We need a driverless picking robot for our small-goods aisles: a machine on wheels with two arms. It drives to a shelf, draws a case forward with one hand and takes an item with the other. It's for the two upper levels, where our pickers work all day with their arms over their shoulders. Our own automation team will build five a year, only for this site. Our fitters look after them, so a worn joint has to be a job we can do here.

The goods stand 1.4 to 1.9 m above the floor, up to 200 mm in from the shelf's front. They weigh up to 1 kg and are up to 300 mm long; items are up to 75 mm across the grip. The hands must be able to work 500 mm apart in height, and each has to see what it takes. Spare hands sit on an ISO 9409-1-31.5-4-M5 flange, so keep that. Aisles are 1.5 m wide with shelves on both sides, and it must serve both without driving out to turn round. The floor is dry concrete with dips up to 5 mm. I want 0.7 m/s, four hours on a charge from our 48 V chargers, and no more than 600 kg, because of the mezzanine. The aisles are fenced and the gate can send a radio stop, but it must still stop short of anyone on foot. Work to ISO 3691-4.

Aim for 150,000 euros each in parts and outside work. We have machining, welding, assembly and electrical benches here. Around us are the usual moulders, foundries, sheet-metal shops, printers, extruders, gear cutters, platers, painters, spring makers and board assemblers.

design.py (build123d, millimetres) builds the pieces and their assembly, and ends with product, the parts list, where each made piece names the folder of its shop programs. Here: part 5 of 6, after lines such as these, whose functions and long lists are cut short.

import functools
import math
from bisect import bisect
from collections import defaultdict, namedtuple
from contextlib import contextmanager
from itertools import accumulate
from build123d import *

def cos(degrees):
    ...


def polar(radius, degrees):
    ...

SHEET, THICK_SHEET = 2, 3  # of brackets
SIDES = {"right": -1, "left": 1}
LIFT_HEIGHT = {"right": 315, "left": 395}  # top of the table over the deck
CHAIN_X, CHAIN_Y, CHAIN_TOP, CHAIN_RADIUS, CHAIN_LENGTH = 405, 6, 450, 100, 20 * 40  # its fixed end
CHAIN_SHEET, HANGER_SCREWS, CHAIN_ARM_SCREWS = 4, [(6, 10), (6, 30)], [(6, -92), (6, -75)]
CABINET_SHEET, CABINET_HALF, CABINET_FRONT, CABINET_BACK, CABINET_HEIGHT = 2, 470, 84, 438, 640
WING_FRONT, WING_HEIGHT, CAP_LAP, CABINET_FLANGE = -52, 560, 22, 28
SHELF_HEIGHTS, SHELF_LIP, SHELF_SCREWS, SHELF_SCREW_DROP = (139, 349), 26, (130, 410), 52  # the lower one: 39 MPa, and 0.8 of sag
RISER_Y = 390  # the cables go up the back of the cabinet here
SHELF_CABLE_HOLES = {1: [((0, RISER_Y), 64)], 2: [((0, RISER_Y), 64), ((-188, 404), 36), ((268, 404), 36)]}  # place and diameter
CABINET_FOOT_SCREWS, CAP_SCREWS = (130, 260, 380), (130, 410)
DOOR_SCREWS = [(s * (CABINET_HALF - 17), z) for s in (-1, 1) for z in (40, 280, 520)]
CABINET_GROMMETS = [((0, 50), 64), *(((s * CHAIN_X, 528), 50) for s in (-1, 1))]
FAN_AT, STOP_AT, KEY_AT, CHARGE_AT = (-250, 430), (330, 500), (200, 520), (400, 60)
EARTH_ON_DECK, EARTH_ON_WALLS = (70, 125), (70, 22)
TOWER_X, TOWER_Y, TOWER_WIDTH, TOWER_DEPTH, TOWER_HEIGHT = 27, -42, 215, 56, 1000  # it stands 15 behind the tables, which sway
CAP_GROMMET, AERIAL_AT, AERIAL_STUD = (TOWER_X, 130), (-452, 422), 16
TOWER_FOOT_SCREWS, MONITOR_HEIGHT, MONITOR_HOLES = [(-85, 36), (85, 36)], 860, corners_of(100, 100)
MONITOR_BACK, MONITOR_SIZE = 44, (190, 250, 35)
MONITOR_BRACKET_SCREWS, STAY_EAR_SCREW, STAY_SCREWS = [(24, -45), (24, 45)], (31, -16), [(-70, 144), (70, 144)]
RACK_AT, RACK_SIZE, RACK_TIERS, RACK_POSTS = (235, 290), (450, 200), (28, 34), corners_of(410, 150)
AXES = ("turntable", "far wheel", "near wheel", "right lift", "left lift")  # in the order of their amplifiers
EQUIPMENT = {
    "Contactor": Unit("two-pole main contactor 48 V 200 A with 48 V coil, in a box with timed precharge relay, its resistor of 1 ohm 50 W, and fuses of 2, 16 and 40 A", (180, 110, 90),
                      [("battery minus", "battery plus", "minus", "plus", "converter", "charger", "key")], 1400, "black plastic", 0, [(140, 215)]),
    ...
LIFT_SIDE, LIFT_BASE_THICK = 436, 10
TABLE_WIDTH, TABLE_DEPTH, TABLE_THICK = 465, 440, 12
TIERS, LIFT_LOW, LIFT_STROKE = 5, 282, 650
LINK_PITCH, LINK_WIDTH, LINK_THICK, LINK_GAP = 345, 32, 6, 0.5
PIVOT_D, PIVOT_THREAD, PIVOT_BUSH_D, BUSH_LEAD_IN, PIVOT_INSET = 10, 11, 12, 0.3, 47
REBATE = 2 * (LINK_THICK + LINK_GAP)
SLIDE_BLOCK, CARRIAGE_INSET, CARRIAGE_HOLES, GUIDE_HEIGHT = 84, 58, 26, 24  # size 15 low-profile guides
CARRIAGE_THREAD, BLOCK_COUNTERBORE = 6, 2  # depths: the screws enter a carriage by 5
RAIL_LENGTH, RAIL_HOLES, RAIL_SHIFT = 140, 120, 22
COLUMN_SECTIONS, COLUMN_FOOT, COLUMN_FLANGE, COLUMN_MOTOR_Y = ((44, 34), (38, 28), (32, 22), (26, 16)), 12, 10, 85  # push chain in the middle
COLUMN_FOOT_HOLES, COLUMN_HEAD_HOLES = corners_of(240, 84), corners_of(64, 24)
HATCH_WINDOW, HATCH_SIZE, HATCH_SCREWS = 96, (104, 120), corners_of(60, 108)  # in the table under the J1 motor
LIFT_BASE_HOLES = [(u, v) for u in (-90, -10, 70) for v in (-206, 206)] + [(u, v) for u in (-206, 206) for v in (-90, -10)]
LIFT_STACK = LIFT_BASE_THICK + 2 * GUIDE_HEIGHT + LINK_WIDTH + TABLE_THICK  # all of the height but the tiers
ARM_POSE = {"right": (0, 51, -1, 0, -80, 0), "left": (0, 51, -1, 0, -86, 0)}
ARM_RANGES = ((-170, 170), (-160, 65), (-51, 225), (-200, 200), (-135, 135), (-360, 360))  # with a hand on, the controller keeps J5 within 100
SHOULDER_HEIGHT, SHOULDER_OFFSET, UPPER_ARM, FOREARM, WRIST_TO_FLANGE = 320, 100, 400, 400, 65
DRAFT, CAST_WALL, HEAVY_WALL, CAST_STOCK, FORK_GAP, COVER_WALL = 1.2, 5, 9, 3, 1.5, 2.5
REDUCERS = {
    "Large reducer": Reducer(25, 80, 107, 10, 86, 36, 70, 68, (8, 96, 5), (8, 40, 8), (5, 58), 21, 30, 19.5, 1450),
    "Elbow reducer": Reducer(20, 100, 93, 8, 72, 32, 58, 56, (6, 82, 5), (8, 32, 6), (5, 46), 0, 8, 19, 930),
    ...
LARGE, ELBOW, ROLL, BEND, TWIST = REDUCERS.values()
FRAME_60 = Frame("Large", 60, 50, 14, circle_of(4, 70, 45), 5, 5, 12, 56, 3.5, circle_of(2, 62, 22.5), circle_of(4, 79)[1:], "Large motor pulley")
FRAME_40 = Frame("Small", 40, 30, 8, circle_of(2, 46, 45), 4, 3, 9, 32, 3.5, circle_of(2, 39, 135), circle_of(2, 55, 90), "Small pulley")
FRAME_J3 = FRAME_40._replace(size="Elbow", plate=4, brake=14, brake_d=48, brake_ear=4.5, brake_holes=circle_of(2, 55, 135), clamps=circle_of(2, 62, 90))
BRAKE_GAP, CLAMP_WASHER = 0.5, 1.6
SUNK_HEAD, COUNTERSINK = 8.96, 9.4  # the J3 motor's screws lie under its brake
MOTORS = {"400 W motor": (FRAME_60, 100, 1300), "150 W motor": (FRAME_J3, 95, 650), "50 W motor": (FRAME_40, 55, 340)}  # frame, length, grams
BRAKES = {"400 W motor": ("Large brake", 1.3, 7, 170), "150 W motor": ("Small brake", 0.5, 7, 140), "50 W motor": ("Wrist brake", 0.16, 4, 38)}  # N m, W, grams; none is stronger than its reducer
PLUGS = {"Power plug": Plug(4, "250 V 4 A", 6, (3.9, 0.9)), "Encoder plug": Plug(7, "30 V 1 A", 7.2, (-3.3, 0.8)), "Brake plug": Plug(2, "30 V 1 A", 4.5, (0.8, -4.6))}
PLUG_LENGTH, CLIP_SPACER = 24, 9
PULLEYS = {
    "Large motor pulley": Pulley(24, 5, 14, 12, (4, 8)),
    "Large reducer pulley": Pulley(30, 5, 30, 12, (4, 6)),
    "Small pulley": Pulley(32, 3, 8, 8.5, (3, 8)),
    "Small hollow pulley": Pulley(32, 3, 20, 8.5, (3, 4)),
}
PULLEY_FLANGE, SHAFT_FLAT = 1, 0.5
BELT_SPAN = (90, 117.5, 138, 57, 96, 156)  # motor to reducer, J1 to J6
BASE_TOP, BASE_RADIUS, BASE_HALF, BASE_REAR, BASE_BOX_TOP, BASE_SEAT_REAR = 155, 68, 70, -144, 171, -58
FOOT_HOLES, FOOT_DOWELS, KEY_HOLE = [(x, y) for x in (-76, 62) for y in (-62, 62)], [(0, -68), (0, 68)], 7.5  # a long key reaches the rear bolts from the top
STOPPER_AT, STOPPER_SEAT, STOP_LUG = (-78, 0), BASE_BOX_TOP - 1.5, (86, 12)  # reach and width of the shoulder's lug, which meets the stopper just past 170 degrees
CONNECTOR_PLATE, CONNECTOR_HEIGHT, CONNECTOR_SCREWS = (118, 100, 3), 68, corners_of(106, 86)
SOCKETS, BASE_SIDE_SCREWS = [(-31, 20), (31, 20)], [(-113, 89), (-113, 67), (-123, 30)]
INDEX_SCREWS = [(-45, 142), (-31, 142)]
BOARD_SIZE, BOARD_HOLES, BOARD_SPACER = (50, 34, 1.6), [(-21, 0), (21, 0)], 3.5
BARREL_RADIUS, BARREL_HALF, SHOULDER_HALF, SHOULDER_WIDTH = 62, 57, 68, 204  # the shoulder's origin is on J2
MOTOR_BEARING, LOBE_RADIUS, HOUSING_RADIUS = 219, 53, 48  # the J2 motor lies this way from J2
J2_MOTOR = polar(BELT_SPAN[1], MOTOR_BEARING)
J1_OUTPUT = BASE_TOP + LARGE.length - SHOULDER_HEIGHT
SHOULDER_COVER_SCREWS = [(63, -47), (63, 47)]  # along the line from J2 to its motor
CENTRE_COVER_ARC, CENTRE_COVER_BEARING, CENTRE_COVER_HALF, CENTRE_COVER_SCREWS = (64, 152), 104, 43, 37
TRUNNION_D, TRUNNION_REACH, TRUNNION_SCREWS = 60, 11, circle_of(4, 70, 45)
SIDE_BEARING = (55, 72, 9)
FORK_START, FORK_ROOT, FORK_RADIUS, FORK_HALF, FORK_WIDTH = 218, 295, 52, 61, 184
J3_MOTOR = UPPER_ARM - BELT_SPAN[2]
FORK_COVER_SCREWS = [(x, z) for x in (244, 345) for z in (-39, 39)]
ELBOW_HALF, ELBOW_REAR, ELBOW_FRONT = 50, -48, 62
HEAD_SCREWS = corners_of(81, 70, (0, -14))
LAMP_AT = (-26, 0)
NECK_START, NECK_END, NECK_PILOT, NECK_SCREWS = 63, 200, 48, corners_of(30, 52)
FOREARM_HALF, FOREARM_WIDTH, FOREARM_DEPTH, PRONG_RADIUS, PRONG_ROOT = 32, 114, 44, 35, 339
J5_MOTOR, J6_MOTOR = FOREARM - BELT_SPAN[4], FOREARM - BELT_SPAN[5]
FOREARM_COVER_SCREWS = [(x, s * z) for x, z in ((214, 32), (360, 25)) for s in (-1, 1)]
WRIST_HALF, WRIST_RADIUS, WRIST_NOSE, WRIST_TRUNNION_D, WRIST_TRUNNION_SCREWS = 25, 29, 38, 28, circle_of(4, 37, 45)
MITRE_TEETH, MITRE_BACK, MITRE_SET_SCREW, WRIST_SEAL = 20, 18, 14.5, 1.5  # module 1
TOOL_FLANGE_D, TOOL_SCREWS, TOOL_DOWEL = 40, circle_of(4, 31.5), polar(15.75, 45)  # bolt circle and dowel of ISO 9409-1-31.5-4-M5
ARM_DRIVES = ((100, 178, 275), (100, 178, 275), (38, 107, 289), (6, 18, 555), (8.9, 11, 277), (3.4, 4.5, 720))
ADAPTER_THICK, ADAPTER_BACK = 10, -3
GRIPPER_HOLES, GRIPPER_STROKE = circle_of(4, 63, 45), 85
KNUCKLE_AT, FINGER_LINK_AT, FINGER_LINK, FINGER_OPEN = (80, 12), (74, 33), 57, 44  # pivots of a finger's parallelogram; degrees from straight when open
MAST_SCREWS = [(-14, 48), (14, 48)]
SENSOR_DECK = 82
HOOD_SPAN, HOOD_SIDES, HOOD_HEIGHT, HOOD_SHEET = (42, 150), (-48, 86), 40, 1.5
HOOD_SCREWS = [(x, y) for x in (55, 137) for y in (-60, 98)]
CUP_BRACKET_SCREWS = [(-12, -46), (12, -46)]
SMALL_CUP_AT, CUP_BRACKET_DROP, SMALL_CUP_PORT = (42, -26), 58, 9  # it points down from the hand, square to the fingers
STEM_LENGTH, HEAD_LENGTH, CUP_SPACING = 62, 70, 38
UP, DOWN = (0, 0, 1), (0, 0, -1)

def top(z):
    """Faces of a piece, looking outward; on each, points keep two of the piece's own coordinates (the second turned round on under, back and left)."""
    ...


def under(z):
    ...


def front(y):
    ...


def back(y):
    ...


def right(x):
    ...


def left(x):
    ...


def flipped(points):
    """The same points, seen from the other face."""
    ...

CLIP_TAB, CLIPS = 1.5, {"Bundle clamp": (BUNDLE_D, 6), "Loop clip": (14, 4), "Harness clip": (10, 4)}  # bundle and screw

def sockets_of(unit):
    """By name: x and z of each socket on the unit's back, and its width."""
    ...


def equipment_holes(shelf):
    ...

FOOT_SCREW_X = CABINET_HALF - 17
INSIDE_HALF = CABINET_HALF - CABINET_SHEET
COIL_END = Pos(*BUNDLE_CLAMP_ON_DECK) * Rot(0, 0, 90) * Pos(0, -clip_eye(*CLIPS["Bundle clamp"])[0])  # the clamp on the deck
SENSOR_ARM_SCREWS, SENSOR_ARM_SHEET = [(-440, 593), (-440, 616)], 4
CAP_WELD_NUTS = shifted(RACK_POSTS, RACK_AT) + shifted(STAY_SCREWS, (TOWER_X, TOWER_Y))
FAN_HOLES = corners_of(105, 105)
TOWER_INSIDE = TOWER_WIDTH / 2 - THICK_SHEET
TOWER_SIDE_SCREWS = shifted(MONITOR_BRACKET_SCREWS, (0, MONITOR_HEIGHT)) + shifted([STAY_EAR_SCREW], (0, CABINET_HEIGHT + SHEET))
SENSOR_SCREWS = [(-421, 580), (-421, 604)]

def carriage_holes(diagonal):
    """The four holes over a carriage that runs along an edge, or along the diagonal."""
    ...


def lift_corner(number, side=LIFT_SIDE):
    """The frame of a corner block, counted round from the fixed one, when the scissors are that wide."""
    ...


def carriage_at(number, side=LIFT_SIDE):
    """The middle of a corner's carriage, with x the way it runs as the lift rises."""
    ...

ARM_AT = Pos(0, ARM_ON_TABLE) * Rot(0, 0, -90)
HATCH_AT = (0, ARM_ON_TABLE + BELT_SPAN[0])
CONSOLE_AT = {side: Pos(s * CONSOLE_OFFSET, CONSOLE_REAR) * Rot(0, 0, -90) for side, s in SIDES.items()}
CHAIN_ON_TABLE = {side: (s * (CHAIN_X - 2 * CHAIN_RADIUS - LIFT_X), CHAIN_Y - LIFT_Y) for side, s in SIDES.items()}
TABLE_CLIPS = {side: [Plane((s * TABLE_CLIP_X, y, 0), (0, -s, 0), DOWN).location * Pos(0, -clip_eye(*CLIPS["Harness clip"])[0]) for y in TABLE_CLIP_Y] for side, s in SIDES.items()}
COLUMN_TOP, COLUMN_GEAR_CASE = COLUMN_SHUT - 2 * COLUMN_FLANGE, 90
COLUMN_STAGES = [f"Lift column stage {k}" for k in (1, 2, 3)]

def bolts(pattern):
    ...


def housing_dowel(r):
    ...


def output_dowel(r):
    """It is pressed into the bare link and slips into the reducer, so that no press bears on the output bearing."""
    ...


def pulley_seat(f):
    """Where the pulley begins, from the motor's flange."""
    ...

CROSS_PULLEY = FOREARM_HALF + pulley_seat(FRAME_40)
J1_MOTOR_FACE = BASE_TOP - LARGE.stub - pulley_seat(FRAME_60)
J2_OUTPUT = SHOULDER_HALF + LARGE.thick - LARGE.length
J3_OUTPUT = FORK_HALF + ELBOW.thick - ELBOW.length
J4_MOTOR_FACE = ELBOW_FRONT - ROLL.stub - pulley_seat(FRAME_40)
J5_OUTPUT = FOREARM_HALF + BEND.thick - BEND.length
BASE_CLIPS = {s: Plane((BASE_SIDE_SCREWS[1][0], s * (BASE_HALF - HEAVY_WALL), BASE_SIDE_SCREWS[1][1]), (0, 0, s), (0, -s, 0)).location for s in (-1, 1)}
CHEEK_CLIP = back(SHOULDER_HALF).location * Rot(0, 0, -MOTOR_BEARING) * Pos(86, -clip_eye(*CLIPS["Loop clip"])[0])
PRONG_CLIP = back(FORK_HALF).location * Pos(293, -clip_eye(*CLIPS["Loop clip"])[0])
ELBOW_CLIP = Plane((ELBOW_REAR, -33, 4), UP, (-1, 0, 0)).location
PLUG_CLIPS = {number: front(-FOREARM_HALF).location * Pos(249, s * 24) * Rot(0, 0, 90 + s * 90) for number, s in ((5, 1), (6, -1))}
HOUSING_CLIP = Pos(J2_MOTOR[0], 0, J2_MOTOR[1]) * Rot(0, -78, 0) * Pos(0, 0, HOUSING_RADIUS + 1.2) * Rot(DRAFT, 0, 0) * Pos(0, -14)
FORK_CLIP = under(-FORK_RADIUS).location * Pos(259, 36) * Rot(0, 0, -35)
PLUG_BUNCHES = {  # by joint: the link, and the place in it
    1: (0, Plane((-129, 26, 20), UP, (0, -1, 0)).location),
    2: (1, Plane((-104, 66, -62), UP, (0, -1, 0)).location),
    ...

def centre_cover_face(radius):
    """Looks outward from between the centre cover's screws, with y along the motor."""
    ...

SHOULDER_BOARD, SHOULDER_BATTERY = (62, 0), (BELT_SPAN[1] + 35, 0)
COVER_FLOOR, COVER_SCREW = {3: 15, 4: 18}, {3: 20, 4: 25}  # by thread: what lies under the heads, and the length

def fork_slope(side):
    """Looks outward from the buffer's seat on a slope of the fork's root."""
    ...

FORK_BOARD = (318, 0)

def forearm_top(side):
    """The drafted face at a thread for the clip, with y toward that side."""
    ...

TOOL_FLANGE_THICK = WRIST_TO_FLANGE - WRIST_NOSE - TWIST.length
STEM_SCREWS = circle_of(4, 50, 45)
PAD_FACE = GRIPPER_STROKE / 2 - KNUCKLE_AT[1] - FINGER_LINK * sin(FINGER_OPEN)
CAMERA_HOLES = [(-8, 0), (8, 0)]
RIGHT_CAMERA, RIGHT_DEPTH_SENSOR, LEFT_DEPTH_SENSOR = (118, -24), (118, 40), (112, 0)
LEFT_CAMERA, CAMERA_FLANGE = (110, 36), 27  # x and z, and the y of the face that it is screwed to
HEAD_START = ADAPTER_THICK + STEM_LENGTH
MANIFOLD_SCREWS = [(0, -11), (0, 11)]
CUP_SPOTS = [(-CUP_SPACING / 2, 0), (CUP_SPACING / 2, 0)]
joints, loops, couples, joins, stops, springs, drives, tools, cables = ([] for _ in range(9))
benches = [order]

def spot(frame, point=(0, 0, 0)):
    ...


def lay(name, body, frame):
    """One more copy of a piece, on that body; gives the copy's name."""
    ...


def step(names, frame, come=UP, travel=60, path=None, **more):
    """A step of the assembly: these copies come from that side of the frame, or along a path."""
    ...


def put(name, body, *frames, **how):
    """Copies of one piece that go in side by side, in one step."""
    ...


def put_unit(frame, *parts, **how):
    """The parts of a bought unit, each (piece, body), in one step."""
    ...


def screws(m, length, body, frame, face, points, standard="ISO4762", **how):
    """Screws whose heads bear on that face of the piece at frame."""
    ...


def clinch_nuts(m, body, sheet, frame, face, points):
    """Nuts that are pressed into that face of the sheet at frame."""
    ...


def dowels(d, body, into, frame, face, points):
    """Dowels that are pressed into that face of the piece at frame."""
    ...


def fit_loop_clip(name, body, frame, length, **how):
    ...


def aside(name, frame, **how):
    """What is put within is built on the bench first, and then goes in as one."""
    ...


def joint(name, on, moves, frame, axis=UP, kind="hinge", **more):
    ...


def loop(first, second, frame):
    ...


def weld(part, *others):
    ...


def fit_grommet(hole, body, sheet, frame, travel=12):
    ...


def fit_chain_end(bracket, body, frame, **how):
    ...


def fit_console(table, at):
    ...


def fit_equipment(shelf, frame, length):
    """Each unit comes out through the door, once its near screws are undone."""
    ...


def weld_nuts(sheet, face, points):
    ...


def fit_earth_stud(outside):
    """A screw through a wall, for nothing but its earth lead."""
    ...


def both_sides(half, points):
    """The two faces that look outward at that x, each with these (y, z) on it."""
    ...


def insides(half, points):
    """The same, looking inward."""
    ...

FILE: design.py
def fit_cabinet(deck):
    fit_equipment(0, deck, 12)
    screws(5, 12, "deck", deck, top(0), [EARTH_ON_DECK])
    fit_loop_clip("Bundle clamp", "deck", deck * COIL_END, 12)
    with aside("cabinet", deck, travel=700):  # spot-welded at the flanges
        wall, sides = put("Cabinet front", "deck", deck), []
        for side, s in (("Left", 1), ("Right", -1)):
            sides.append(weld(put(f"{side} cabinet side", "deck", deck, come=(s, 0, 0)), wall))
            clinch_nuts(4, "deck", sides[-1], deck, front(CABINET_BACK - CABINET_SHEET), [p for p in DOOR_SCREWS if s * p[0] > 0])
        fit_earth_stud(deck * front(CABINET_FRONT).location * Pos(*EARTH_ON_WALLS))
    screws(5, 12, "deck", deck, top(CABINET_SHEET), [(s * FOOT_SCREW_X, y) for s in (-1, 1) for y in CABINET_FOOT_SCREWS], travel=620)
    for number, (name, z) in enumerate(zip(("Lower shelf", "Upper shelf"), SHELF_HEIGHTS), 1):
        level, holes = deck * Pos(0, 0, z), [(y, -SHELF_SCREW_DROP) for y in SHELF_SCREWS]
        with aside(name, deck, travel=620 - z):
            sheet = put(name, "deck", level)
            weld_nuts(sheet, level * under(-CABINET_SHEET).location, equipment_holes(number))
            for face, points in insides(INSIDE_HALF - CABINET_SHEET, holes):
                clinch_nuts(4, "deck", sheet, level, face, points)
            for point, hole in SHELF_CABLE_HOLES[number]:
                fit_grommet(hole, "deck", sheet, level * Pos(*point))
            fit_equipment(number, level, 10)
        for face, points in both_sides(CABINET_HALF, holes):
            put("Shelf strip", "deck", level * face.location * Pos(0, points[0][1]))
            screws(4, 8, "deck", level, face.offset(SHEET), points, "ISO7380")
    for point, hole in CABINET_GROMMETS:
        fit_grommet(hole, "deck", wall, deck * front(CABINET_FRONT).location * Pos(*point))
    for s in SIDES.values():
        hanger = deck * Pos(s * CHAIN_X, CHAIN_Y, CHAIN_TOP)
        fit_chain_end("Chain hanger", "deck", hanger)
        screws(5, 12, "deck", hanger, back(CABINET_FRONT + CABINET_SHEET - CHAIN_Y), flipped(HANGER_SCREWS), "ISO7380")
        put("Nut M5", "deck", *[hanger * front(CABINET_FRONT - CHAIN_SHEET - CHAIN_Y).location * Pos(*p) for p in HANGER_SCREWS], travel=10)
    lap = [(y, WING_HEIGHT + CAP_LAP / 2) for y in CAP_SCREWS]
    for sheet, (face, points) in zip(sides, insides(INSIDE_HALF, lap)):  # with a hand press, now that the shelves are past
        clinch_nuts(4, "deck", sheet, deck, face, points)
    with aside("cap", deck, travel=100):
        cap = put("Cabinet cap", "deck", deck)
        weld_nuts(cap, deck * under(CABINET_HEIGHT - CABINET_SHEET).location, CAP_WELD_NUTS)
        clinch_nuts(4, "deck", cap, deck, back(CABINET_FRONT), flipped(SENSOR_ARM_SCREWS))
        fit_grommet(25, "deck", cap, deck * Pos(*CAP_GROMMET, CABINET_HEIGHT))
        put("Aerial", "deck", deck * Pos(*AERIAL_AT, CABINET_HEIGHT), travel=20)
        put("Nut M12", "deck", deck * Pos(*AERIAL_AT) * under(CABINET_HEIGHT - CABINET_SHEET).location, travel=20)
    for face, points in both_sides(CABINET_HALF + CABINET_SHEET, lap):
        screws(4, 8, "deck", deck, face, points, "ISO7380")
    door = deck * front(CABINET_BACK + CABINET_SHEET).location
    with aside("door", door, come=DOWN, travel=80):
        sheet = put("Cabinet door", "deck", door)
        put("Fan", "deck", door * Pos(*FAN_AT, CABINET_SHEET) * Rot(180, 0, 0), come=DOWN)
        screws(4, 10, "deck", door * Pos(*FAN_AT), under(0), FAN_HOLES, "ISO7380")
        for name, point in (("Stop button", STOP_AT), ("Key switch", KEY_AT), ("Charging socket", CHARGE_AT)):
            joins.append([put(name, "deck", door * Pos(*point) * Rot(180, 0, 0)), sheet, "snap"])
        fit_earth_stud(door * Pos(*EARTH_ON_WALLS) * Rot(180, 0, 0))
    screws(4, 8, "deck", door, under(0), flipped(DOOR_SCREWS), "ISO7380")

    with aside("lift sensor", deck, come=(0, -1, 0)):
        put("Sensor arm", "deck", deck)
        put("Lift sensor", "deck", deck * Pos(0, WING_FRONT + 14), come=(0, -1, 0))
        screws(4, 10, "deck", deck, back(WING_FRONT + 14 + SENSOR_ARM_SHEET), flipped(SENSOR_SCREWS))
    screws(4, 8, "deck", deck, front(CABINET_FRONT - CABINET_SHEET - SENSOR_ARM_SHEET), SENSOR_ARM_SCREWS)

    tower = deck * Pos(TOWER_X, TOWER_Y)
    put("Tower", "deck", tower)
    screws(5, 16, "deck", tower, top(THICK_SHEET), TOWER_FOOT_SCREWS, travel=TOWER_HEIGHT)
    stay, screen = tower * Pos(0, 0, CABINET_HEIGHT + SHEET), tower * Pos(0, 0, MONITOR_HEIGHT)
    with aside("stay", stay, travel=400):
        sheet = put("Tower stay", "deck", stay)
        for face, points in insides(TOWER_INSIDE - SHEET, [STAY_EAR_SCREW]):
            clinch_nuts(4, "deck", sheet, stay, face, points)
    screws(5, 8, "deck", stay, top(0), STAY_SCREWS)
    with aside("monitor", screen, come=(0, 1, 0)):
        sheet = put("Monitor bracket", "deck", screen)
        for face, points in insides(TOWER_INSIDE - SHEET, MONITOR_BRACKET_SCREWS):
            clinch_nuts(4, "deck", sheet, screen, face, points)
        put("Monitor", "deck", screen * back(MONITOR_BACK).location)
        screws(4, 8, "deck", screen, front(MONITOR_BACK - SHEET), MONITOR_HOLES)
    for face, points in both_sides(TOWER_WIDTH / 2, TOWER_SIDE_SCREWS):
        screws(4, 8, "deck", tower, face, points, "ISO7380")

    rack = deck * Pos(*RACK_AT, CABINET_HEIGHT)
    for name, height in zip(("Lower rack post", "Upper rack post"), RACK_TIERS):
        put(name, "deck", *[rack * Pos(*p) for p in RACK_POSTS])
        tray = put("Rack tray", "deck", rack * Pos(0, 0, height))
        rack = rack * Pos(0, 0, height + 2)
    screws(5, 75, "deck", rack, top(0), RACK_POSTS)
    joins.append([put("Keyboard", "deck", rack), tray, "rests"])
    joins.append([put("Trackball", "deck", deck * Pos(-325, 175, CABINET_HEIGHT)), cap, "rests"])

def fit_lift(side, centre):
    """One lift on the deck; gives the frame of its table top."""
    table, lift = f"{side} table", f"{side} lift"
    rise = (LIFT_HEIGHT[side] - LIFT_STACK) / TIERS
    lean = math.degrees(math.asin(rise / LINK_PITCH))
    width = LINK_PITCH * cos(lean) + 2 * PIVOT_INSET
    base, ceiling = centre * Pos(0, 0, LIFT_BASE_THICK), centre * Pos(0, 0, LIFT_HEIGHT[side] - TABLE_THICK)
    body = {(level, n): f"{side} block {level}{'ABCD'[n]}" for level in range(TIERS + 1) for n in range(4)}
    body[0, 0], body[TIERS, 0] = "deck", table
    at = {(level, n): base * Pos(0, 0, GUIDE_HEIGHT + LINK_WIDTH / 2 + level * rise) * lift_corner(n, width) for level, n in body}

    def pivot(level, n, end):
        """The pivot at one end of face n, on the rebate, with z outward."""
        return at[level, n] * front(REBATE).location * Pos(PIVOT_INSET + end * (width - 2 * PIVOT_INSET), 0)

    def blocks(level):
        kind = "Corner block" if 0 < level < TIERS else "Slide block"
        turn = Rot(180, 0, -90) if level == TIERS else Pos()
        step([lay(kind, body[level, n], at[level, n] * turn) for n in range(4)], base, DOWN if level == TIERS else UP)

    def spacers(level, end, layer):
        """They fill the place of a link where only one link ends."""
        for n in range(4):
            put("Pivot spacer", body[level, (n + end) % 4], pivot(level, n, end) * Pos(0, 0, LINK_GAP + layer * REBATE / 2), travel=20)

    def pins(level):
        for n in range(4):
            step([lay("Corner pivot", body[level, (n + end) % 4], pivot(level, n, end)) for end in (0, 1)], pivot(level, n, 0), travel=30)

    def link(name, own, frame, holes):
        with aside(own, base):
            bar = put(name, own, frame)
            joins.extend([bush, bar, "press"] for bush in put("Link bush", own, *[frame * Pos(k * LINK_PITCH / 2, 0) for k in holes], travel=10))

    def cross(tier, n):
        inner, outer, after = f"{side} inner {tier}{'ABCD'[n]}", f"{side} outer {tier}{'ABCD'[n]}", (n + 1) % 4
        bar = pivot(tier, n, 1) * Pos(0, 0, LINK_GAP) * Rot(0, 0, 180 - lean)
        link("Inner link", inner, bar, (0, 2))
        link("Outer link", outer, pivot(tier, n, 0) * Pos(0, 0, LINK_GAP + REBATE / 2) * Rot(0, 0, lean), (0, 1, 2))
        middle = bar * Pos(LINK_PITCH / 2, 0, LINK_THICK)
        put("Middle pivot", inner, middle, travel=20)
        put("Thin nut M8", inner, middle * under(-LINK_THICK).location, travel=10)
        joint(outer, body[tier, n], outer, pivot(tier, n, 0))
        joint(inner, outer, inner, middle)
        loop(inner, body[tier, after], pivot(tier, n, 1))
        loop(outer, body[tier + 1, after], pivot(tier + 1, n, 1))
        if tier < TIERS - 1:
            joint(body[tier + 1, n], inner, body[tier + 1, n], pivot(tier + 1, n, 0))
        else:
            loop(inner, body[TIERS, n], pivot(TIERS, n, 0))

    def guides(plate, level, turn):
        on = body[level, 0]
        for n in (1, 2, 3):
            rail = plate * carriage_at(n) * turn * Pos(RAIL_SHIFT, 0)
            step([lay("Guide rail", on, rail), lay("Guide carriage", body[level, n], plate * carriage_at(n, width) * turn)], rail)
            screws(4, 16, on, rail, top(7), [(-RAIL_HOLES / 2, 0), (RAIL_HOLES / 2, 0)], travel=40)
            joint(body[level, n], on, body[level, n], plate * carriage_at(n, width), (1, 0, 0), "slide")
        put("Fixed foot", on, plate * carriage_at(0) * turn)

    def block_screws(level, face, turn):
        for n in range(4):
            screws(4, 35 if n else 60, body[level, n], at[level, n], face.offset(-BLOCK_COUNTERBORE), turn(carriage_holes(n == 2)), travel=LIFT_HEIGHT[side])

    put("Lift base", "deck", centre)
    screws(6, 20, "deck", base, top(0), LIFT_BASE_HOLES)
    guides(base, 0, Pos())
    with aside(f"{side} scissors", base, travel=420):
        blocks(0)
        spacers(0, 0, 0)
        for tier in range(TIERS):
            for n in range(4):
                cross(tier, n)
            if tier == 0:
                spacers(0, 1, 1)
            if tier < TIERS - 1:
                blocks(tier + 1)
            pins(tier)
    block_screws(0, top(LINK_WIDTH / 2), list)

    stages, share = ["deck", *(f"{side} column {k}" for k in (1, 2, 3)), table], 1 / len(COLUMN_SECTIONS)
    names = ["Lift column", *COLUMN_STAGES, "Lift column head"]
    column = [lay(name, stage, base * Pos(0, 0, k * share * (LIFT_HEIGHT[side] - LIFT_LOW))) for k, (name, stage) in enumerate(zip(names, stages))]
    step(column, base, travel=420)
    screws(6, 20, "deck", base, top(COLUMN_FOOT), COLUMN_FOOT_HOLES, travel=420)

    with aside(f"{side} table top", ceiling):
        dowels(6, table, put(f"{side.title()} table", table, ceiling), ceiling * ARM_AT, top(TABLE_THICK), FOOT_DOWELS)
        fit_console(table, ceiling * Pos(0, 0, TABLE_THICK) * CONSOLE_AT[side])
        hatch = ceiling * Pos(*HATCH_AT) * Rot(180, 0, 0)
        put("Table hatch", table, hatch)
        screws(4, 8, table, hatch, top(SHEET), HATCH_SCREWS, "ISO7380")
        for clip in TABLE_CLIPS[side]:
            fit_loop_clip("Harness clip", table, ceiling * clip, 10)
        chain = ceiling * Pos(*CHAIN_ON_TABLE[side], TABLE_THICK)
        fit_chain_end("Chain arm", table, chain)
        screws(5, 12, table, chain, top(CHAIN_SHEET), CHAIN_ARM_SCREWS)
        guides(ceiling, TIERS, Rot(180, 0, 0))
        blocks(TIERS)
        block_screws(TIERS, under(-LINK_WIDTH / 2), flipped)
        spacers(TIERS, 1, 0)
    spacers(TIERS, 0, 1)
    pins(TIERS)
    screws(6, 20, table, ceiling, top(TABLE_THICK), COLUMN_HEAD_HOLES)  # the arm's base covers their heads

    joint(lift, "deck", table, ceiling, kind="slide", range=[LIFT_LOW - LIFT_HEIGHT[side], LIFT_LOW + LIFT_STROKE - LIFT_HEIGHT[side]])
    for k in (1, 2, 3):
        joint(stages[k], stages[k - 1], stages[k], base * Pos(0, 0, COLUMN_TOP), kind="slide")
    for k, drive, ratio in ((3, lift, share), (2, stages[3], 1), (1, stages[2], 1)):  # all stages run out alike
        couples.append({"follows": stages[k], "drive": drive, "ratio": ratio, "between": column[k:k + 2], "unit": True})
    # 1.27 N m x 25 on 143 mm a turn, at 80 %, lifts 1.1 kN at every height; table, arm, goods and half the scissors weigh 510 N.
    drives.append({"joint": lift, "by": [column[0], column[1]], "rated": 1100, "peak": 2200, "speed": 250, "brake": True})
    return ceiling * Pos(0, 0, TABLE_THICK)


def fit_pulley(name, body, frame, reverse=False):
    """A pulley with its set screw; frame is at its end toward the shaft's bearing. Reversed, its flange is outermost."""
    p = PULLEYS[name]
    at = frame * Pos(0, 0, p.width) * Rot(180, 0, 0) if reverse else frame
    wheel = put(name, body, at, come=DOWN if reverse else UP, travel=20)
    m, length = p.set_screw
    screws(m, length, body, at, left(SHAFT_FLAT - p.bore / 2 - length), [(0, -(p.width + PULLEY_FLANGE) / 2)], "ISO4026", travel=16)
    return wheel


def fit_mitre_gear(body, frame):
    """Its set screw lets the mesh be set."""
    gear = put("Mitre gear", body, frame, come=DOWN, travel=20)
    screws(3, 3, body, frame, left(SHAFT_FLAT - 4 - 3), [(0, -MITRE_SET_SCREW)], "ISO4026")
    return gear


def fit_motor(name, axis, link, frame, behind=False, path=None):
    """A motor with plate, brake and pulley, clamped to its link; frame is on its flange. Gives stator, rotor and pulley."""
    f, rotor = MOTORS[name][0], f"{axis} rotor"
    with aside(f"{axis} motor", frame, come=DOWN if behind else UP, travel=160 if behind else 110, path=path):
        motor = put_unit(frame, (name, link), (f"{name} rotor", rotor))
        put(f"{f.size} motor plate", link, frame)
        if f is FRAME_J3:
            put("Countersunk screw M4x12", link, *[frame * Pos(*p, f.plate - (COUNTERSINK - SUNK_HEAD) / 2) for p in f.screws], travel=16)
        else:
            screws(f.thread, 16 if f is FRAME_60 else 10, link, frame, top(f.plate), f.screws)
        brake = frame * Pos(0, 0, f.plate)
        hub = brake * Pos(0, 0, 1)
        put(f"{BRAKES[name][0]} hub", rotor, hub, travel=30)
        screws(3, 4, rotor, hub, left(SHAFT_FLAT - f.shaft / 2 - 4), [(0, -f.brake / 2)], "ISO4026")
        put(BRAKES[name][0], link, brake)
        screws(3, 6 if f is FRAME_40 else 8, link, brake, top(f.brake_ear), f.brake_holes)
        wheel = fit_pulley(f.pulley, rotor, frame * Pos(0, 0, pulley_seat(f)))
    joint(rotor, link, rotor, frame)
    face, points = (under(0), flipped(f.clamps)) if behind else (top(f.plate), f.clamps)
    put("Clamp washer", link, *[frame * face.location * Pos(*p) for p in points], travel=10)
    screws(4, (20 if behind else 16) if f is FRAME_60 else (16 if behind else 12), link, frame, face.offset(CLAMP_WASHER), points)
    return (*motor, wheel)


def fit_reducer(name, axis, link, turns, frame, turned_frame, length, wheel=None, from_input=True):
    """A reducer on its link; frame is on the flange's input face, turned_frame the same on the link that turns. Gives its three parts and its pulley."""
    r, shaft = REDUCERS[name], f"{axis} input"
    with aside(f"{axis} reducer", frame, come=DOWN if from_input else UP):
        clocked = frame * Rot(0, 0, 0 if wheel else 180 / MITRE_TEETH)
        parts = [lay(name, link, frame), lay(f"{name} flexspline", turns, turned_frame), lay(f"{name} wave generator", shaft, clocked)]
        step(parts, frame)
        dowels(r.dowel[0], link, parts[0], frame, top(r.thick) if from_input else under(0), housing_dowel(r))
        if wheel:
            parts.append(fit_pulley(wheel, shaft, frame * under(PULLEYS[wheel].width - r.stub).location, reverse=from_input))
        else:
            parts.append(fit_mitre_gear(shaft, clocked * Pos(0, 0, -WRIST_NOSE)))
    screws(r.bolts[2], length, link, frame, under(0) if from_input else top(r.thick), bolts(r.bolts))
    couples.append({"follows": joint(shaft, link, shaft, frame), "drive": axis, "ratio": r.ratio if from_input else -r.ratio, "between": [parts[2], parts[1]], "unit": True})
    return parts


def pinned_link(name, body, frame, reducer, face):
    """A link on the bench, with the dowel for its reducer's output pressed into that face."""
    link = put(name, body, frame)
    dowels(reducer.dowel[0], body, link, frame, face, output_dowel(reducer))
    return link


def fit_belt(number, axis, link, motor, motor_frame, wheel, wheel_frame, driven):
    """The belt from a motor's pulley to another; wheel_frame lies on the other's axis."""
    f = FRAME_60 if number < 3 else FRAME_J3 if number == 3 else FRAME_40
    middle = motor_frame * Pos(0, 0, pulley_seat(f) + PULLEYS[f.pulley].width / 2)
    to = (middle.inverse() * wheel_frame).position
    belt = lay(f"J{number} belt", link, middle * Rot(0, 0, math.degrees(math.atan2(to.Y, to.X))))
    benches[-1].append({"put": [belt], "in_place": "wound"})  # it is slipped over both pulleys while the motor is loose
    couples.append({"follows": f"{axis} rotor", "drive": driven, "between": [motor[2], wheel], "belt": belt})


def fit_bearing(name, frame, housing, outer_body, inner_body):
    _, outer = put_unit(frame, (f"{name} inner ring", inner_body), (f"{name} outer ring", outer_body))
    joins.append([outer, housing, "press"])


def fit_board(name, body, frame, length=10):
    put("Board spacer", body, *[frame * Pos(*p) for p in BOARD_HOLES], travel=10)
    put(name, body, frame * Pos(0, 0, BOARD_SPACER), travel=20)
    screws(3, length, body, frame, top(BOARD_SPACER + BOARD_SIZE[2]), BOARD_HOLES, "ISO7045")


def fit_covers(name, body, frames, holes, m):
    for frame in frames:
        put(name, body, frame)
        screws(m, COVER_SCREW[m], body, frame, top(COVER_FLOOR[m]), holes, "ISO7045", travel=45)


def fit_plugs(number, body, frame, **how):
    """The three plugs of a motor unit; frame is that of its link."""
    bunch = frame * PLUG_BUNCHES[number][1]
    step([lay(name, body, bunch * Pos(*p.place)) for name, p in PLUGS.items()], bunch, **(how or {"come": DOWN}))


def fit_raised_clip(body, frame):
    """It carries the harness over a board."""
    put("Clip spacer", body, frame, travel=15)
    fit_loop_clip("Loop clip", body, frame * Pos(0, 0, CLIP_SPACER), 20)


def fit_arm(side, foot):
    """One arm, from its foot to its flange; gives the frame and the body of each link, and the base."""
    q = ARM_POSE[side]
    j1, j2, j3, j4, j5, j6 = axes = [f"{side} J{n}" for n in range(1, 7)]
    base, shoulder, upper, elbow, forearm, wrist, hand = links = [f"{side} {n}" for n in ("table", "shoulder", "upper arm", "elbow", "forearm", "wrist", "hand")]
    at_column = foot * Rot(0, 0, q[0])
    at_shoulder = at_column * Pos(SHOULDER_OFFSET, 0, SHOULDER_HEIGHT)
    at_upper = at_shoulder * Rot(0, -90 - q[1], 0)
    at_fork = at_upper * Pos(UPPER_ARM, 0, 0)
    at_elbow = at_fork * Rot(0, 90 - q[2], 0)
    at_forearm = at_elbow * Rot(q[3], 0, 0)
    at_prongs = at_forearm * Pos(FOREARM, 0, 0)
    at_wrist = at_prongs * Rot(0, -q[4], 0)
    at_flange = at_wrist * Rot(q[5], 0, 0)
    frames = [foot, at_shoulder, at_upper, at_elbow, at_forearm, at_wrist, at_flange]
    pivots = [(foot * Pos(0, 0, BASE_TOP), UP), (at_shoulder, (0, -1, 0)), (at_fork, (0, -1, 0)), (at_elbow * Pos(ELBOW_FRONT, 0, 0), (1, 0, 0)), (at_prongs, (0, -1, 0)), (at_wrist * Pos(WRIST_NOSE, 0, 0), (1, 0, 0))]
    for k, (frame, direction) in enumerate(pivots):
        joint(axes[k], links[k], links[k + 1], frame, direction, range=[end - q[k] for end in ARM_RANGES[k]])
    motors = {}

    def fit_fork(axis, reducer, on, at_on, half, turns, at_turns, output, wheel, lengths, trunnion=True):
        """Reducer on the right of a fork, trunnion on the left."""
        r, seat_face = REDUCERS[reducer], back(-half - REDUCERS[reducer].thick).location
        parts = fit_reducer(reducer, axis, on, turns, at_on * seat_face, at_turns * seat_face, lengths[0], wheel)
        screws(r.output_bolts[2], lengths[1], turns, at_turns, back(lengths[2] - output), bolts(r.output_bolts), travel=140)
        if trunnion:
            put("Trunnion", on, at_on * back(half).location)  # it slides in by hand
            screws(4, 12, on, at_on, back(half + 5), TRUNNION_SCREWS)
        return parts[3]

    # J1: the motor stands behind the reducer, in the base
    casting = put("Arm base", base, foot)
    wheel = fit_reducer("Large reducer", j1, base, shoulder, foot * Pos(0, 0, BASE_TOP), at_column * Pos(0, 0, BASE_TOP), 18, "Large reducer pulley", False)[3]
    frame = foot * Pos(-BELT_SPAN[0], 0, J1_MOTOR_FACE)
    motors[j1] = fit_motor("400 W motor", j1, base, frame, behind=True)
    fit_belt(1, j1, base, motors[j1], frame, wheel, foot, f"{j1} input")
    fit_plugs(1, base, foot, come=(-1, 0, 0))
    for clip in BASE_CLIPS.values():
        screws(4, 16, base, foot * clip, under(-HEAVY_WALL), [(0, 0)], "ISO7045")
        put("Harness clip", base, foot * clip, travel=9)
        put("Nut M4", base, foot * clip * Pos(0, 0, CLIP_TAB), travel=14)
    plate = foot * Pos(BASE_REAR, 0, CONNECTOR_HEIGHT) * Plane((0, 0, 0), (0, -1, 0), (-1, 0, 0)).location
    with aside(f"{side} connectors", plate):
        sheet = put("Connector plate", base, plate)
        joins.extend([socket, sheet, "snap"] for socket in put("Arm socket", base, *[plate * Pos(*p, CONNECTOR_PLATE[2]) for p in SOCKETS], travel=20))
        fit_board("Control board", base, plate * Pos(0, -17) * Rot(180, 0, 0), 8)
    screws(4, 8, base, plate, top(CONNECTOR_PLATE[2]), CONNECTOR_SCREWS, "ISO7045")
    screws(4, 8, base, foot, front(-BASE_HALF), BASE_SIDE_SCREWS[::2], "ISO7045")  # they blank the threads for a user's bracket
    put("Index plate", base, foot * front(-BASE_HALF).location)
    screws(4, 8, base, foot, front(-BASE_HALF - SHEET), INDEX_SCREWS, "ISO7045")
    put("Stopper bolt", base, foot * Pos(*STOPPER_AT, STOPPER_SEAT), travel=20)
    put("J1 sleeve", shoulder, at_column * Pos(0, 0, BASE_TOP + LARGE.length), travel=70)
    with aside(f"{side} shoulder", at_shoulder):
        housing = pinned_link("Shoulder", shoulder, at_shoulder, LARGE, under(J1_OUTPUT).shift_origin((-SHOULDER_OFFSET, 0, J1_OUTPUT)))
    screws(8, 20, shoulder, at_column, top(BASE_TOP + LARGE.length + 7), bolts(LARGE.output_bolts), travel=140)
    cover = at_shoulder * Pos(J2_MOTOR[0], 0, J2_MOTOR[1]) * front(0).location * Rot(0, 0, CENTRE_COVER_BEARING)
    put("Centre cover", shoulder, cover, come=(1, 0, 0))
    screws(3, 6, shoulder, at_shoulder, centre_cover_face(HOUSING_RADIUS + 2), [(0, -CENTRE_COVER_SCREWS), (0, CENTRE_COVER_SCREWS)], "ISO7380")
    joins.append([put("J2 buffer", shoulder, cover, come=(1, -1, 0), travel=20), housing, "glue"])

    # J2
    with aside(f"{side} upper arm", at_upper, come=(1, 0, 0), travel=160):
        hub = pinned_link("Upper arm", upper, at_upper, LARGE, front(-J2_OUTPUT))
        fit_bearing("Side bearing", at_upper * back(BARREL_HALF - SIDE_BEARING[2]).location, hub, upper, shoulder)
    wheel = fit_fork(j2, "Large reducer", shoulder, at_shoulder, SHOULDER_HALF, upper, at_upper, J2_OUTPUT, "Large reducer pulley", (18, 20, 7))
    frame = at_shoulder * front(-SHOULDER_HALF).location * Pos(*J2_MOTOR)
    motors[j2] = fit_motor("400 W motor", j2, shoulder, frame)
    fit_belt(2, j2, shoulder, motors[j2], frame, wheel, at_shoulder, f"{j2} input")
    cheeks = [at_shoulder * front(-SHOULDER_HALF).location * Rot(0, 0, MOTOR_BEARING), at_shoulder * back(SHOULDER_HALF).location * Rot(0, 0, -MOTOR_BEARING)]
    fit_board("Battery board", shoulder, cheeks[1] * Pos(*SHOULDER_BOARD) * Rot(0, 0, 90))
    battery = cheeks[1] * Pos(*SHOULDER_BATTERY) * Rot(0, 0, 90)
    put("Encoder battery", shoulder, battery)
    screws(3, 8, shoulder, battery, top(2), [(-18, 0), (18, 0)], "ISO7045")
    fit_plugs(2, shoulder, at_shoulder)
    fit_raised_clip(shoulder, at_shoulder * CHEEK_CLIP)
    fit_covers("Shoulder cover", shoulder, cheeks, SHOULDER_COVER_SCREWS, 4)
    fit_loop_clip("Loop clip", shoulder, at_shoulder * HOUSING_CLIP, 8)

    # J3
    for end in (-1, 1):
        put("J3 buffer", upper, at_upper * fork_slope(end).location, travel=12)
    with aside(f"{side} elbow", at_fork, come=(1, 0, 0), travel=170):
        hub = pinned_link("Elbow", elbow, at_elbow, ELBOW, front(-J3_OUTPUT))
        fit_bearing("Side bearing", at_elbow * back(ELBOW_HALF - SIDE_BEARING[2]).location, hub, elbow, upper)
    wheel = fit_fork(j3, "Elbow reducer", upper, at_fork, FORK_HALF, elbow, at_elbow, J3_OUTPUT, "Small pulley", (16, 16, 7))
    frame = at_upper * front(-FORK_HALF).location * Pos(J3_MOTOR, 0)
    motors[j3] = fit_motor("150 W motor", j3, upper, frame)
    fit_belt(3, j3, upper, motors[j3], frame, wheel, at_fork, f"{j3} input")
    fit_board("Control board", upper, at_upper * back(FORK_HALF).location * Pos(*FORK_BOARD) * Rot(0, 0, 90))
    fit_plugs(3, upper, at_upper)
    fit_raised_clip(upper, at_upper * PRONG_CLIP)
    fit_covers("Fork cover", upper, [at_upper * front(-FORK_HALF).location, at_upper * back(FORK_HALF).location], FORK_COVER_SCREWS, 4)
    fit_loop_clip("Loop clip", upper, at_upper * FORK_CLIP, 8)

    # J4: the harness runs through the hollow reducer
    nose = right(ELBOW_FRONT).location
    wheel = fit_reducer("Roll reducer", j4, elbow, forearm, at_elbow * nose, at_forearm * nose, 14, "Small hollow pulley", False)[3]
    frame = at_elbow * right(J4_MOTOR_FACE).location * Pos(0, -BELT_SPAN[3]) * Rot(0, 0, -90)
    motors[j4] = fit_motor("50 W motor", j4, elbow, frame, behind=True)
    fit_belt(4, j4, elbow, motors[j4], frame, wheel, at_elbow, f"{j4} input")
    put("Arm lamp", elbow, at_elbow * Pos(*LAMP_AT, 51.6), travel=12)
    fit_plugs(4, elbow, at_elbow)
    fit_loop_clip("Harness clip", elbow, at_elbow * ELBOW_CLIP, 8)
    put("Head cover", elbow, at_elbow, come=(-1, 0, 0))
    screws(3, 10, elbow, at_elbow, left(ELBOW_REAR - 4), flipped(HEAD_SCREWS), "ISO7045", travel=40)
    put("J4 sleeve", forearm, at_forearm * right(ELBOW_FRONT + ROLL.length).location)
    with aside(f"{side} neck", at_forearm, come=(1, 0, 0)):
        pinned_link("Neck", forearm, at_forearm * right(0).location, ROLL, under(ELBOW_FRONT + ROLL.length))
    screws(4, 12, forearm, at_forearm, right(ELBOW_FRONT + ROLL.length + 6), bolts(ROLL.output_bolts), travel=130)
    put("Forearm", forearm, at_forearm, come=(1, 0, 0))
    for y, z in NECK_SCREWS:
        screws(5, 20, forearm, at_forearm, right(NECK_END + 8), [(y, z)], path=[(0, 0, 41), (0, -z, 0), (90, 0, 0)])

    # J5 and J6: both motors lie across the forearm; J6 is driven through the J5 axis by a pair of mitre gears
    cross = f"{j6} cross shaft"
    with aside(f"{side} wrist", at_prongs, come=(1, 0, 0), travel=110):
        hub = pinned_link("Wrist", wrist, at_wrist, BEND, front(-J5_OUTPUT))
        fit_bearing("Wrist bearing", at_wrist * back(WRIST_HALF - 7).location, hub, wrist, forearm)
    wheel = fit_fork(j5, "Bend reducer", forearm, at_prongs, FOREARM_HALF, wrist, at_wrist, J5_OUTPUT, "Small pulley", (10, 10, 5), trunnion=False)
    frame = at_forearm * front(-FOREARM_HALF).location * Pos(J5_MOTOR, 0)
    motors[j5] = fit_motor("50 W motor", j5, forearm, frame)
    fit_belt(5, j5, forearm, motors[j5], frame, wheel, at_prongs, f"{j5} input")
    along = at_wrist * back(0).location
    with aside(f"{side} cross shaft", along, travel=60):
        shaft = put("Cross shaft", cross, along)  # its collar stands on the anvil
        bearing = ("Cross shaft bearing inner ring", cross), ("Cross shaft bearing outer ring", forearm)
        rings = [put_unit(along * Pos(0, 0, FOREARM_HALF - 1), *bearing, come=DOWN, travel=35)[0]]
        put("Wrist trunnion", forearm, at_prongs * back(FOREARM_HALF).location, come=DOWN, travel=35)
        rings.append(put_unit(along * Pos(0, 0, MITRE_BACK), *bearing, come=DOWN, travel=20)[0])
        gear = fit_mitre_gear(cross, along)
    screws(3, 8, forearm, at_prongs, back(FOREARM_HALF + 4), WRIST_TRUNNION_SCREWS, travel=30)
    put("Key", cross, along, come=(1, 0, 0), travel=6)
    wheel = fit_pulley("Small pulley", cross, along * Pos(0, 0, CROSS_PULLEY), reverse=True)
    joins.extend([ring, shaft, "press"] for ring in rings)
    nose = right(WRIST_NOSE).location
    put("Wrist seal", wrist, at_wrist * right(WRIST_NOSE - 0.4 * WRIST_SEAL).location, travel=10)
    mate = fit_reducer("Flange reducer", j6, wrist, hand, at_wrist * nose, at_flange * nose, 10, None, False)[3]
    couples.append({"follows": joint(cross, wrist, cross, along), "drive": f"{j6} input", "ratio": -1, "between": [gear, mate]})
    frame = at_forearm * back(FOREARM_HALF).location * Pos(J6_MOTOR, 0) * Rot(0, 0, 180)  # its leads go in first, and out of the slot beside the J5 motor
    motors[j6] = fit_motor("50 W motor", j6, forearm, frame)
    fit_belt(6, j6, forearm, motors[j6], frame, wheel, at_prongs, cross)
    for number, clip in PLUG_CLIPS.items():
        with aside(f"{side} J{number} plugs", at_forearm * clip):
            put("Loop clip", forearm, at_forearm * clip)
            fit_plugs(number, forearm, at_forearm)
        screws(4, 8, forearm, at_forearm * clip, top(CLIP_TAB), [(0, 0)])
    fit_covers("Forearm cover", forearm, [at_forearm * front(-FOREARM_HALF).location, at_forearm * back(FOREARM_HALF).location], FOREARM_COVER_SCREWS, 3)
    fit_loop_clip("Loop clip", forearm, at_forearm * forearm_top(SIDES[side]).location, 8)
    screws(4, 6, forearm, at_forearm, forearm_top(-SIDES[side]), [(0, 0)], "ISO7380")  # blanks the other thread
    flange = at_flange * right(WRIST_NOSE + TWIST.length).location
    with aside(f"{side} tool flange", flange):
        disc = pinned_link("Tool flange", hand, flange, TWIST, under(0))
        dowels(5, hand, disc, flange, top(TOOL_FLANGE_THICK), [TOOL_DOWEL])
    screws(3, 10, hand, flange, top(5), bolts(TWIST.output_bolts))

    for axis, (rated, peak, speed) in zip(axes, ARM_DRIVES):
        drives.append({"joint": axis, "by": motors[axis][:2], "rated": rated, "peak": peak, "speed": speed, "brake": True, **({"with": j5} if axis == j6 else {})})
    return frames, links, casting


def fit_adapter(name, hand, flange):
    """Gives the frame of the adapter's plates, whose z runs along the tool."""
    plate = flange * right(0).location
    put(name, hand, plate)
    screws(5, 12, hand, plate, top(ADAPTER_THICK - 5.5), TOOL_SCREWS)
    return plate


def fix_mast(hand, plate, side):
    """The screw on the hand's outer side holds the clip at the end of the service loop too."""
    inner, outer = MAST_SCREWS[::side]
    screws(4, 12, hand, plate, top(ADAPTER_THICK + THICK_SHEET), [inner])
    fit_loop_clip("Loop clip", hand, plate * Pos(*outer, ADAPTER_THICK + THICK_SHEET), 14, travel=8)


def fit_sensor(name, hand, frame, come=UP):
    put(name, hand, frame, come=come)
    screws(3, 8, hand, frame, under(-3), CAMERA_HOLES, "ISO7380")

def fit_right_hand(hand, flange):
    plate = fit_adapter("Gripper adapter", hand, flange)
    with aside("right sensors", plate):
        put("Right sensor mast", hand, flange)
        fit_sensor("Camera", hand, flange * Pos(*RIGHT_CAMERA, SENSOR_DECK))
        fit_sensor("Short depth sensor", hand, flange * Pos(*RIGHT_DEPTH_SENSOR, SENSOR_DECK))
        put("Sensor hood", hand, flange * Pos(0, 0, SENSOR_DECK))
        screws(3, 5, hand, flange, top(SENSOR_DECK + HOOD_SHEET), HOOD_SCREWS, "ISO7380")
    fix_mast(hand, plate, SIDES["right"])
    put("Cup bracket", hand, flange, come=(1, 0, 0))
    screws(4, 12, hand, plate, top(ADAPTER_THICK + THICK_SHEET), CUP_BRACKET_SCREWS)
    cup = flange * Pos(*SMALL_CUP_AT) * under(-CUP_BRACKET_DROP).location
    put("Small suction gripper", hand, cup)
    put("Thin nut M8", hand, cup * under(-THICK_SHEET).location, travel=12)

    palm, knuckles, parts = lay("Gripper palm", hand, flange), [], []
    for name, frame in (("finger", flange), ("thumb", flange * Rot(180, 0, 0))):
        knuckle, link = (frame * Pos(*at) * Rot(0, 0, FINGER_OPEN) for at in (KNUCKLE_AT, FINGER_LINK_AT))
        tip = knuckle * Pos(FINGER_LINK, 0) * Rot(0, 0, -FINGER_OPEN)
        knuckles.append(lay("Gripper knuckle", name, knuckle))
        parts += [lay("Gripper link", f"{name} link", link), lay("Gripper finger", f"{name} tip", tip)]
        shut = math.degrees(math.asin((0.2 - PAD_FACE - KNUCKLE_AT[1]) / FINGER_LINK))
        joint(name, hand, name, knuckle, **({"range": [shut - FINGER_OPEN, 0]} if name == "finger" else {}))
        joint(f"{name} link", hand, f"{name} link", link)
        joint(f"{name} tip", name, f"{name} tip", tip)
        loop(f"{name} link", f"{name} tip", link * Pos(FINGER_LINK, 0))
    step([palm, *knuckles, *parts], plate)
    screws(4, 16, hand, plate, top(ADAPTER_THICK + 6), GRIPPER_HOLES, travel=200)
    couples.append({"follows": "thumb", "drive": "finger", "ratio": 1, "between": knuckles[::-1], "unit": True})
    drives.append({"joint": "finger", "by": [palm, knuckles[0]], "rated": 11, "peak": 11, "speed": 75, "brake": True})  # 200 N at the pads; the brake is its self-locking worm
    tools.append({"on": palm, "at": spot(flange, (150, 0, 0)), "payload_kg": 1})


def fit_left_hand(hand, flange):
    plate = fit_adapter("Suction adapter", hand, flange)
    stem, head = plate * Pos(0, 0, ADAPTER_THICK), plate * Pos(0, 0, HEAD_START)
    put("Suction stem", hand, stem)
    screws(4, 16, hand, stem, top(6), STEM_SCREWS)
    manifold = put("Suction head", hand, head)
    screws(5, 20, hand, head, top(10), MANIFOLD_SCREWS, travel=70)
    put("Suction cup", hand, *[head * Pos(*p, HEAD_LENGTH - 20) for p in CUP_SPOTS])
    put("Vacuum fitting", hand, head * right(38).location * Pos(0, 24))
    put("Support plate", hand, head * front(-19).location)
    screws(4, 10, hand, head, front(-21), [(x, 36) for x in (-8, 8)], "ISO7380", travel=150)
    with aside("left sensors", plate, path=[(0, 0, 1), (0, 80, 0)]):
        put("Left sensor mast", hand, flange)
        fit_sensor("Wide depth sensor", hand, flange * Pos(*LEFT_DEPTH_SENSOR, SENSOR_DECK - 3) * Rot(180, 0, 0), come=(1, 0, 0))
        fit_sensor("Camera", hand, flange * front(CAMERA_FLANGE).location * Pos(*LEFT_CAMERA))
    fix_mast(hand, plate, SIDES["left"])
    tools.append({"on": manifold, "at": spot(head, (0, 0, HEAD_LENGTH + 18)), "payload_kg": 1})


# ======================================================================== cables and tubes

GREY, RUBBER, ORANGE, RED, TUBE, EARTH = "#8d9094 plastic", "black rubber", "#d9741a plastic", "#b3261e plastic", "#dfe3e6 plastic", "#8db52a plastic"
YELLOW, GREEN, BLUE = "#e8c31a plastic", "#2f8f4e plastic", "#2d5aa8 plastic"  # stop circuit, data, encoder backup
LOOM_Y = 386  # the upper shelf's cables cross its back in this plane, one above the other
BASE_LOOP = 25  # height of the harness where it turns up the J1 axis


def cable(d, finish, *runs, longest=45):
    """A cable along runs of corners, each (body, frame, corner, corner, ...). Every bend is as wide as its legs allow, up to the longest reach from its corner."""
    owners, corners = zip(*[(body, Vector(*spot(frame, p))) for body, frame, *points in runs for p in points])
    legs = [b - a for a, b in zip(corners, corners[1:])]
    ways = [leg.normalized() for leg in legs]
    turns = [0, *((b - a).length / (b + a).length for a, b in zip(ways, ways[1:])), 0]  # tangent of half the angle
    widest = [leg.length / max(a + b, 0.001) for leg, a, b in zip(legs, turns, turns[1:])]
    through = [(owners[0], corners[0], ways[0])]
    for body, corner, a, b, turn, *radii in zip(owners[1:], corners[1:], ways, ways[1:], turns[1:], widest, widest[1:]):
        reach = min(0.98 * turn * min(radii), longest)
        crown = (body, corner + (b - a) * reach / (2 + 2 / math.hypot(1, turn)), (a + b).normalized())
        through += [(body, corner - a * reach, a), *[crown] * (turn > 0.3), (body, corner + b * reach, b)] if turn > 0.01 else [crown]
    through.append((owners[-1], corners[-1], ways[-1]))
    free = {k + end for k, (p, q) in enumerate(zip(through, through[1:])) if p[0] != q[0] and (p[1] - q[1]).length < 30 for end in (0, 1)}  # where it flexes between two bodies
    cables.append({"d": d, "finish": finish, "through": [[body, list(point), list(ahead)] for k, (body, point, ahead) in enumerate(through) if k not in free]})


def moved(points, by):
    return [tuple(Vector(*p) + Vector(*by)) for p in points]


def lane(offset, *runs):
    """A way beside the middle line of a bundle, one run to a corner. The offset is in the first run's frame, and turns along with the line."""
    owners, corners = zip(*[(body, Vector(*spot(frame, p))) for body, frame, *points in runs for p in points])
    ways = [(b - a).normalized() for a, b in zip(corners, corners[1:])]
    offset, beside = Vector(*spot(runs[0][1], offset)) - runs[0][1].position, []
    for body, corner, a, b in zip(owners, corners, [ways[0], *ways], [*ways, ways[-1]]):
        mitre = offset.dot(b) / (1 + a.dot(b))
        beside.append((body, Pos(), corner + offset - a * mitre))
        offset -= (a + b) * mitre
    return beside


def socket(name, key, d, copy=0):
    """Where a cable of that size leaves its plug on a unit in the cabinet, in the deck's frame."""
    unit = EQUIPMENT[name]
    (x, y), (across_unit, high, _) = unit.at[copy], sockets_of(unit)[key]
    return x + across_unit, y + unit.size[1] / 2 + 4 + d / 2, (0, *SHELF_HEIGHTS)[unit.shelf] + high


def amplifier(axis, key, d):
    return socket("Servo amplifier", key, d, AXES.index(axis))


def loom(z, start, end):
    """From one socket of the upper shelf to another, at that height."""
    return [start, (start[0], LOOM_Y, z), (end[0], LOOM_Y, z), end]


def riser(radius, angle, low, high):
    """A way up the back of the cabinet through both shelves, between those heights."""
    x, y = polar(radius, angle)
    return [(x, RISER_Y + y, z) for z in (low, SHELF_HEIGHTS[0] - 8, SHELF_HEIGHTS[1] + 4, high) if z >= low]


def to_amplifier(axis):
    """The way of a motor's cable along the deck and up the riser."""
    k, end = AXES.index(axis), amplifier(axis, "motor", 8)
    up = riser(10, 198 + 72 * k, 66 - 9 * k, 382 + 9 * k)
    return [(up[0][0], 290, up[0][2]), *up, (end[0], LOOM_Y, up[-1][2]), end]
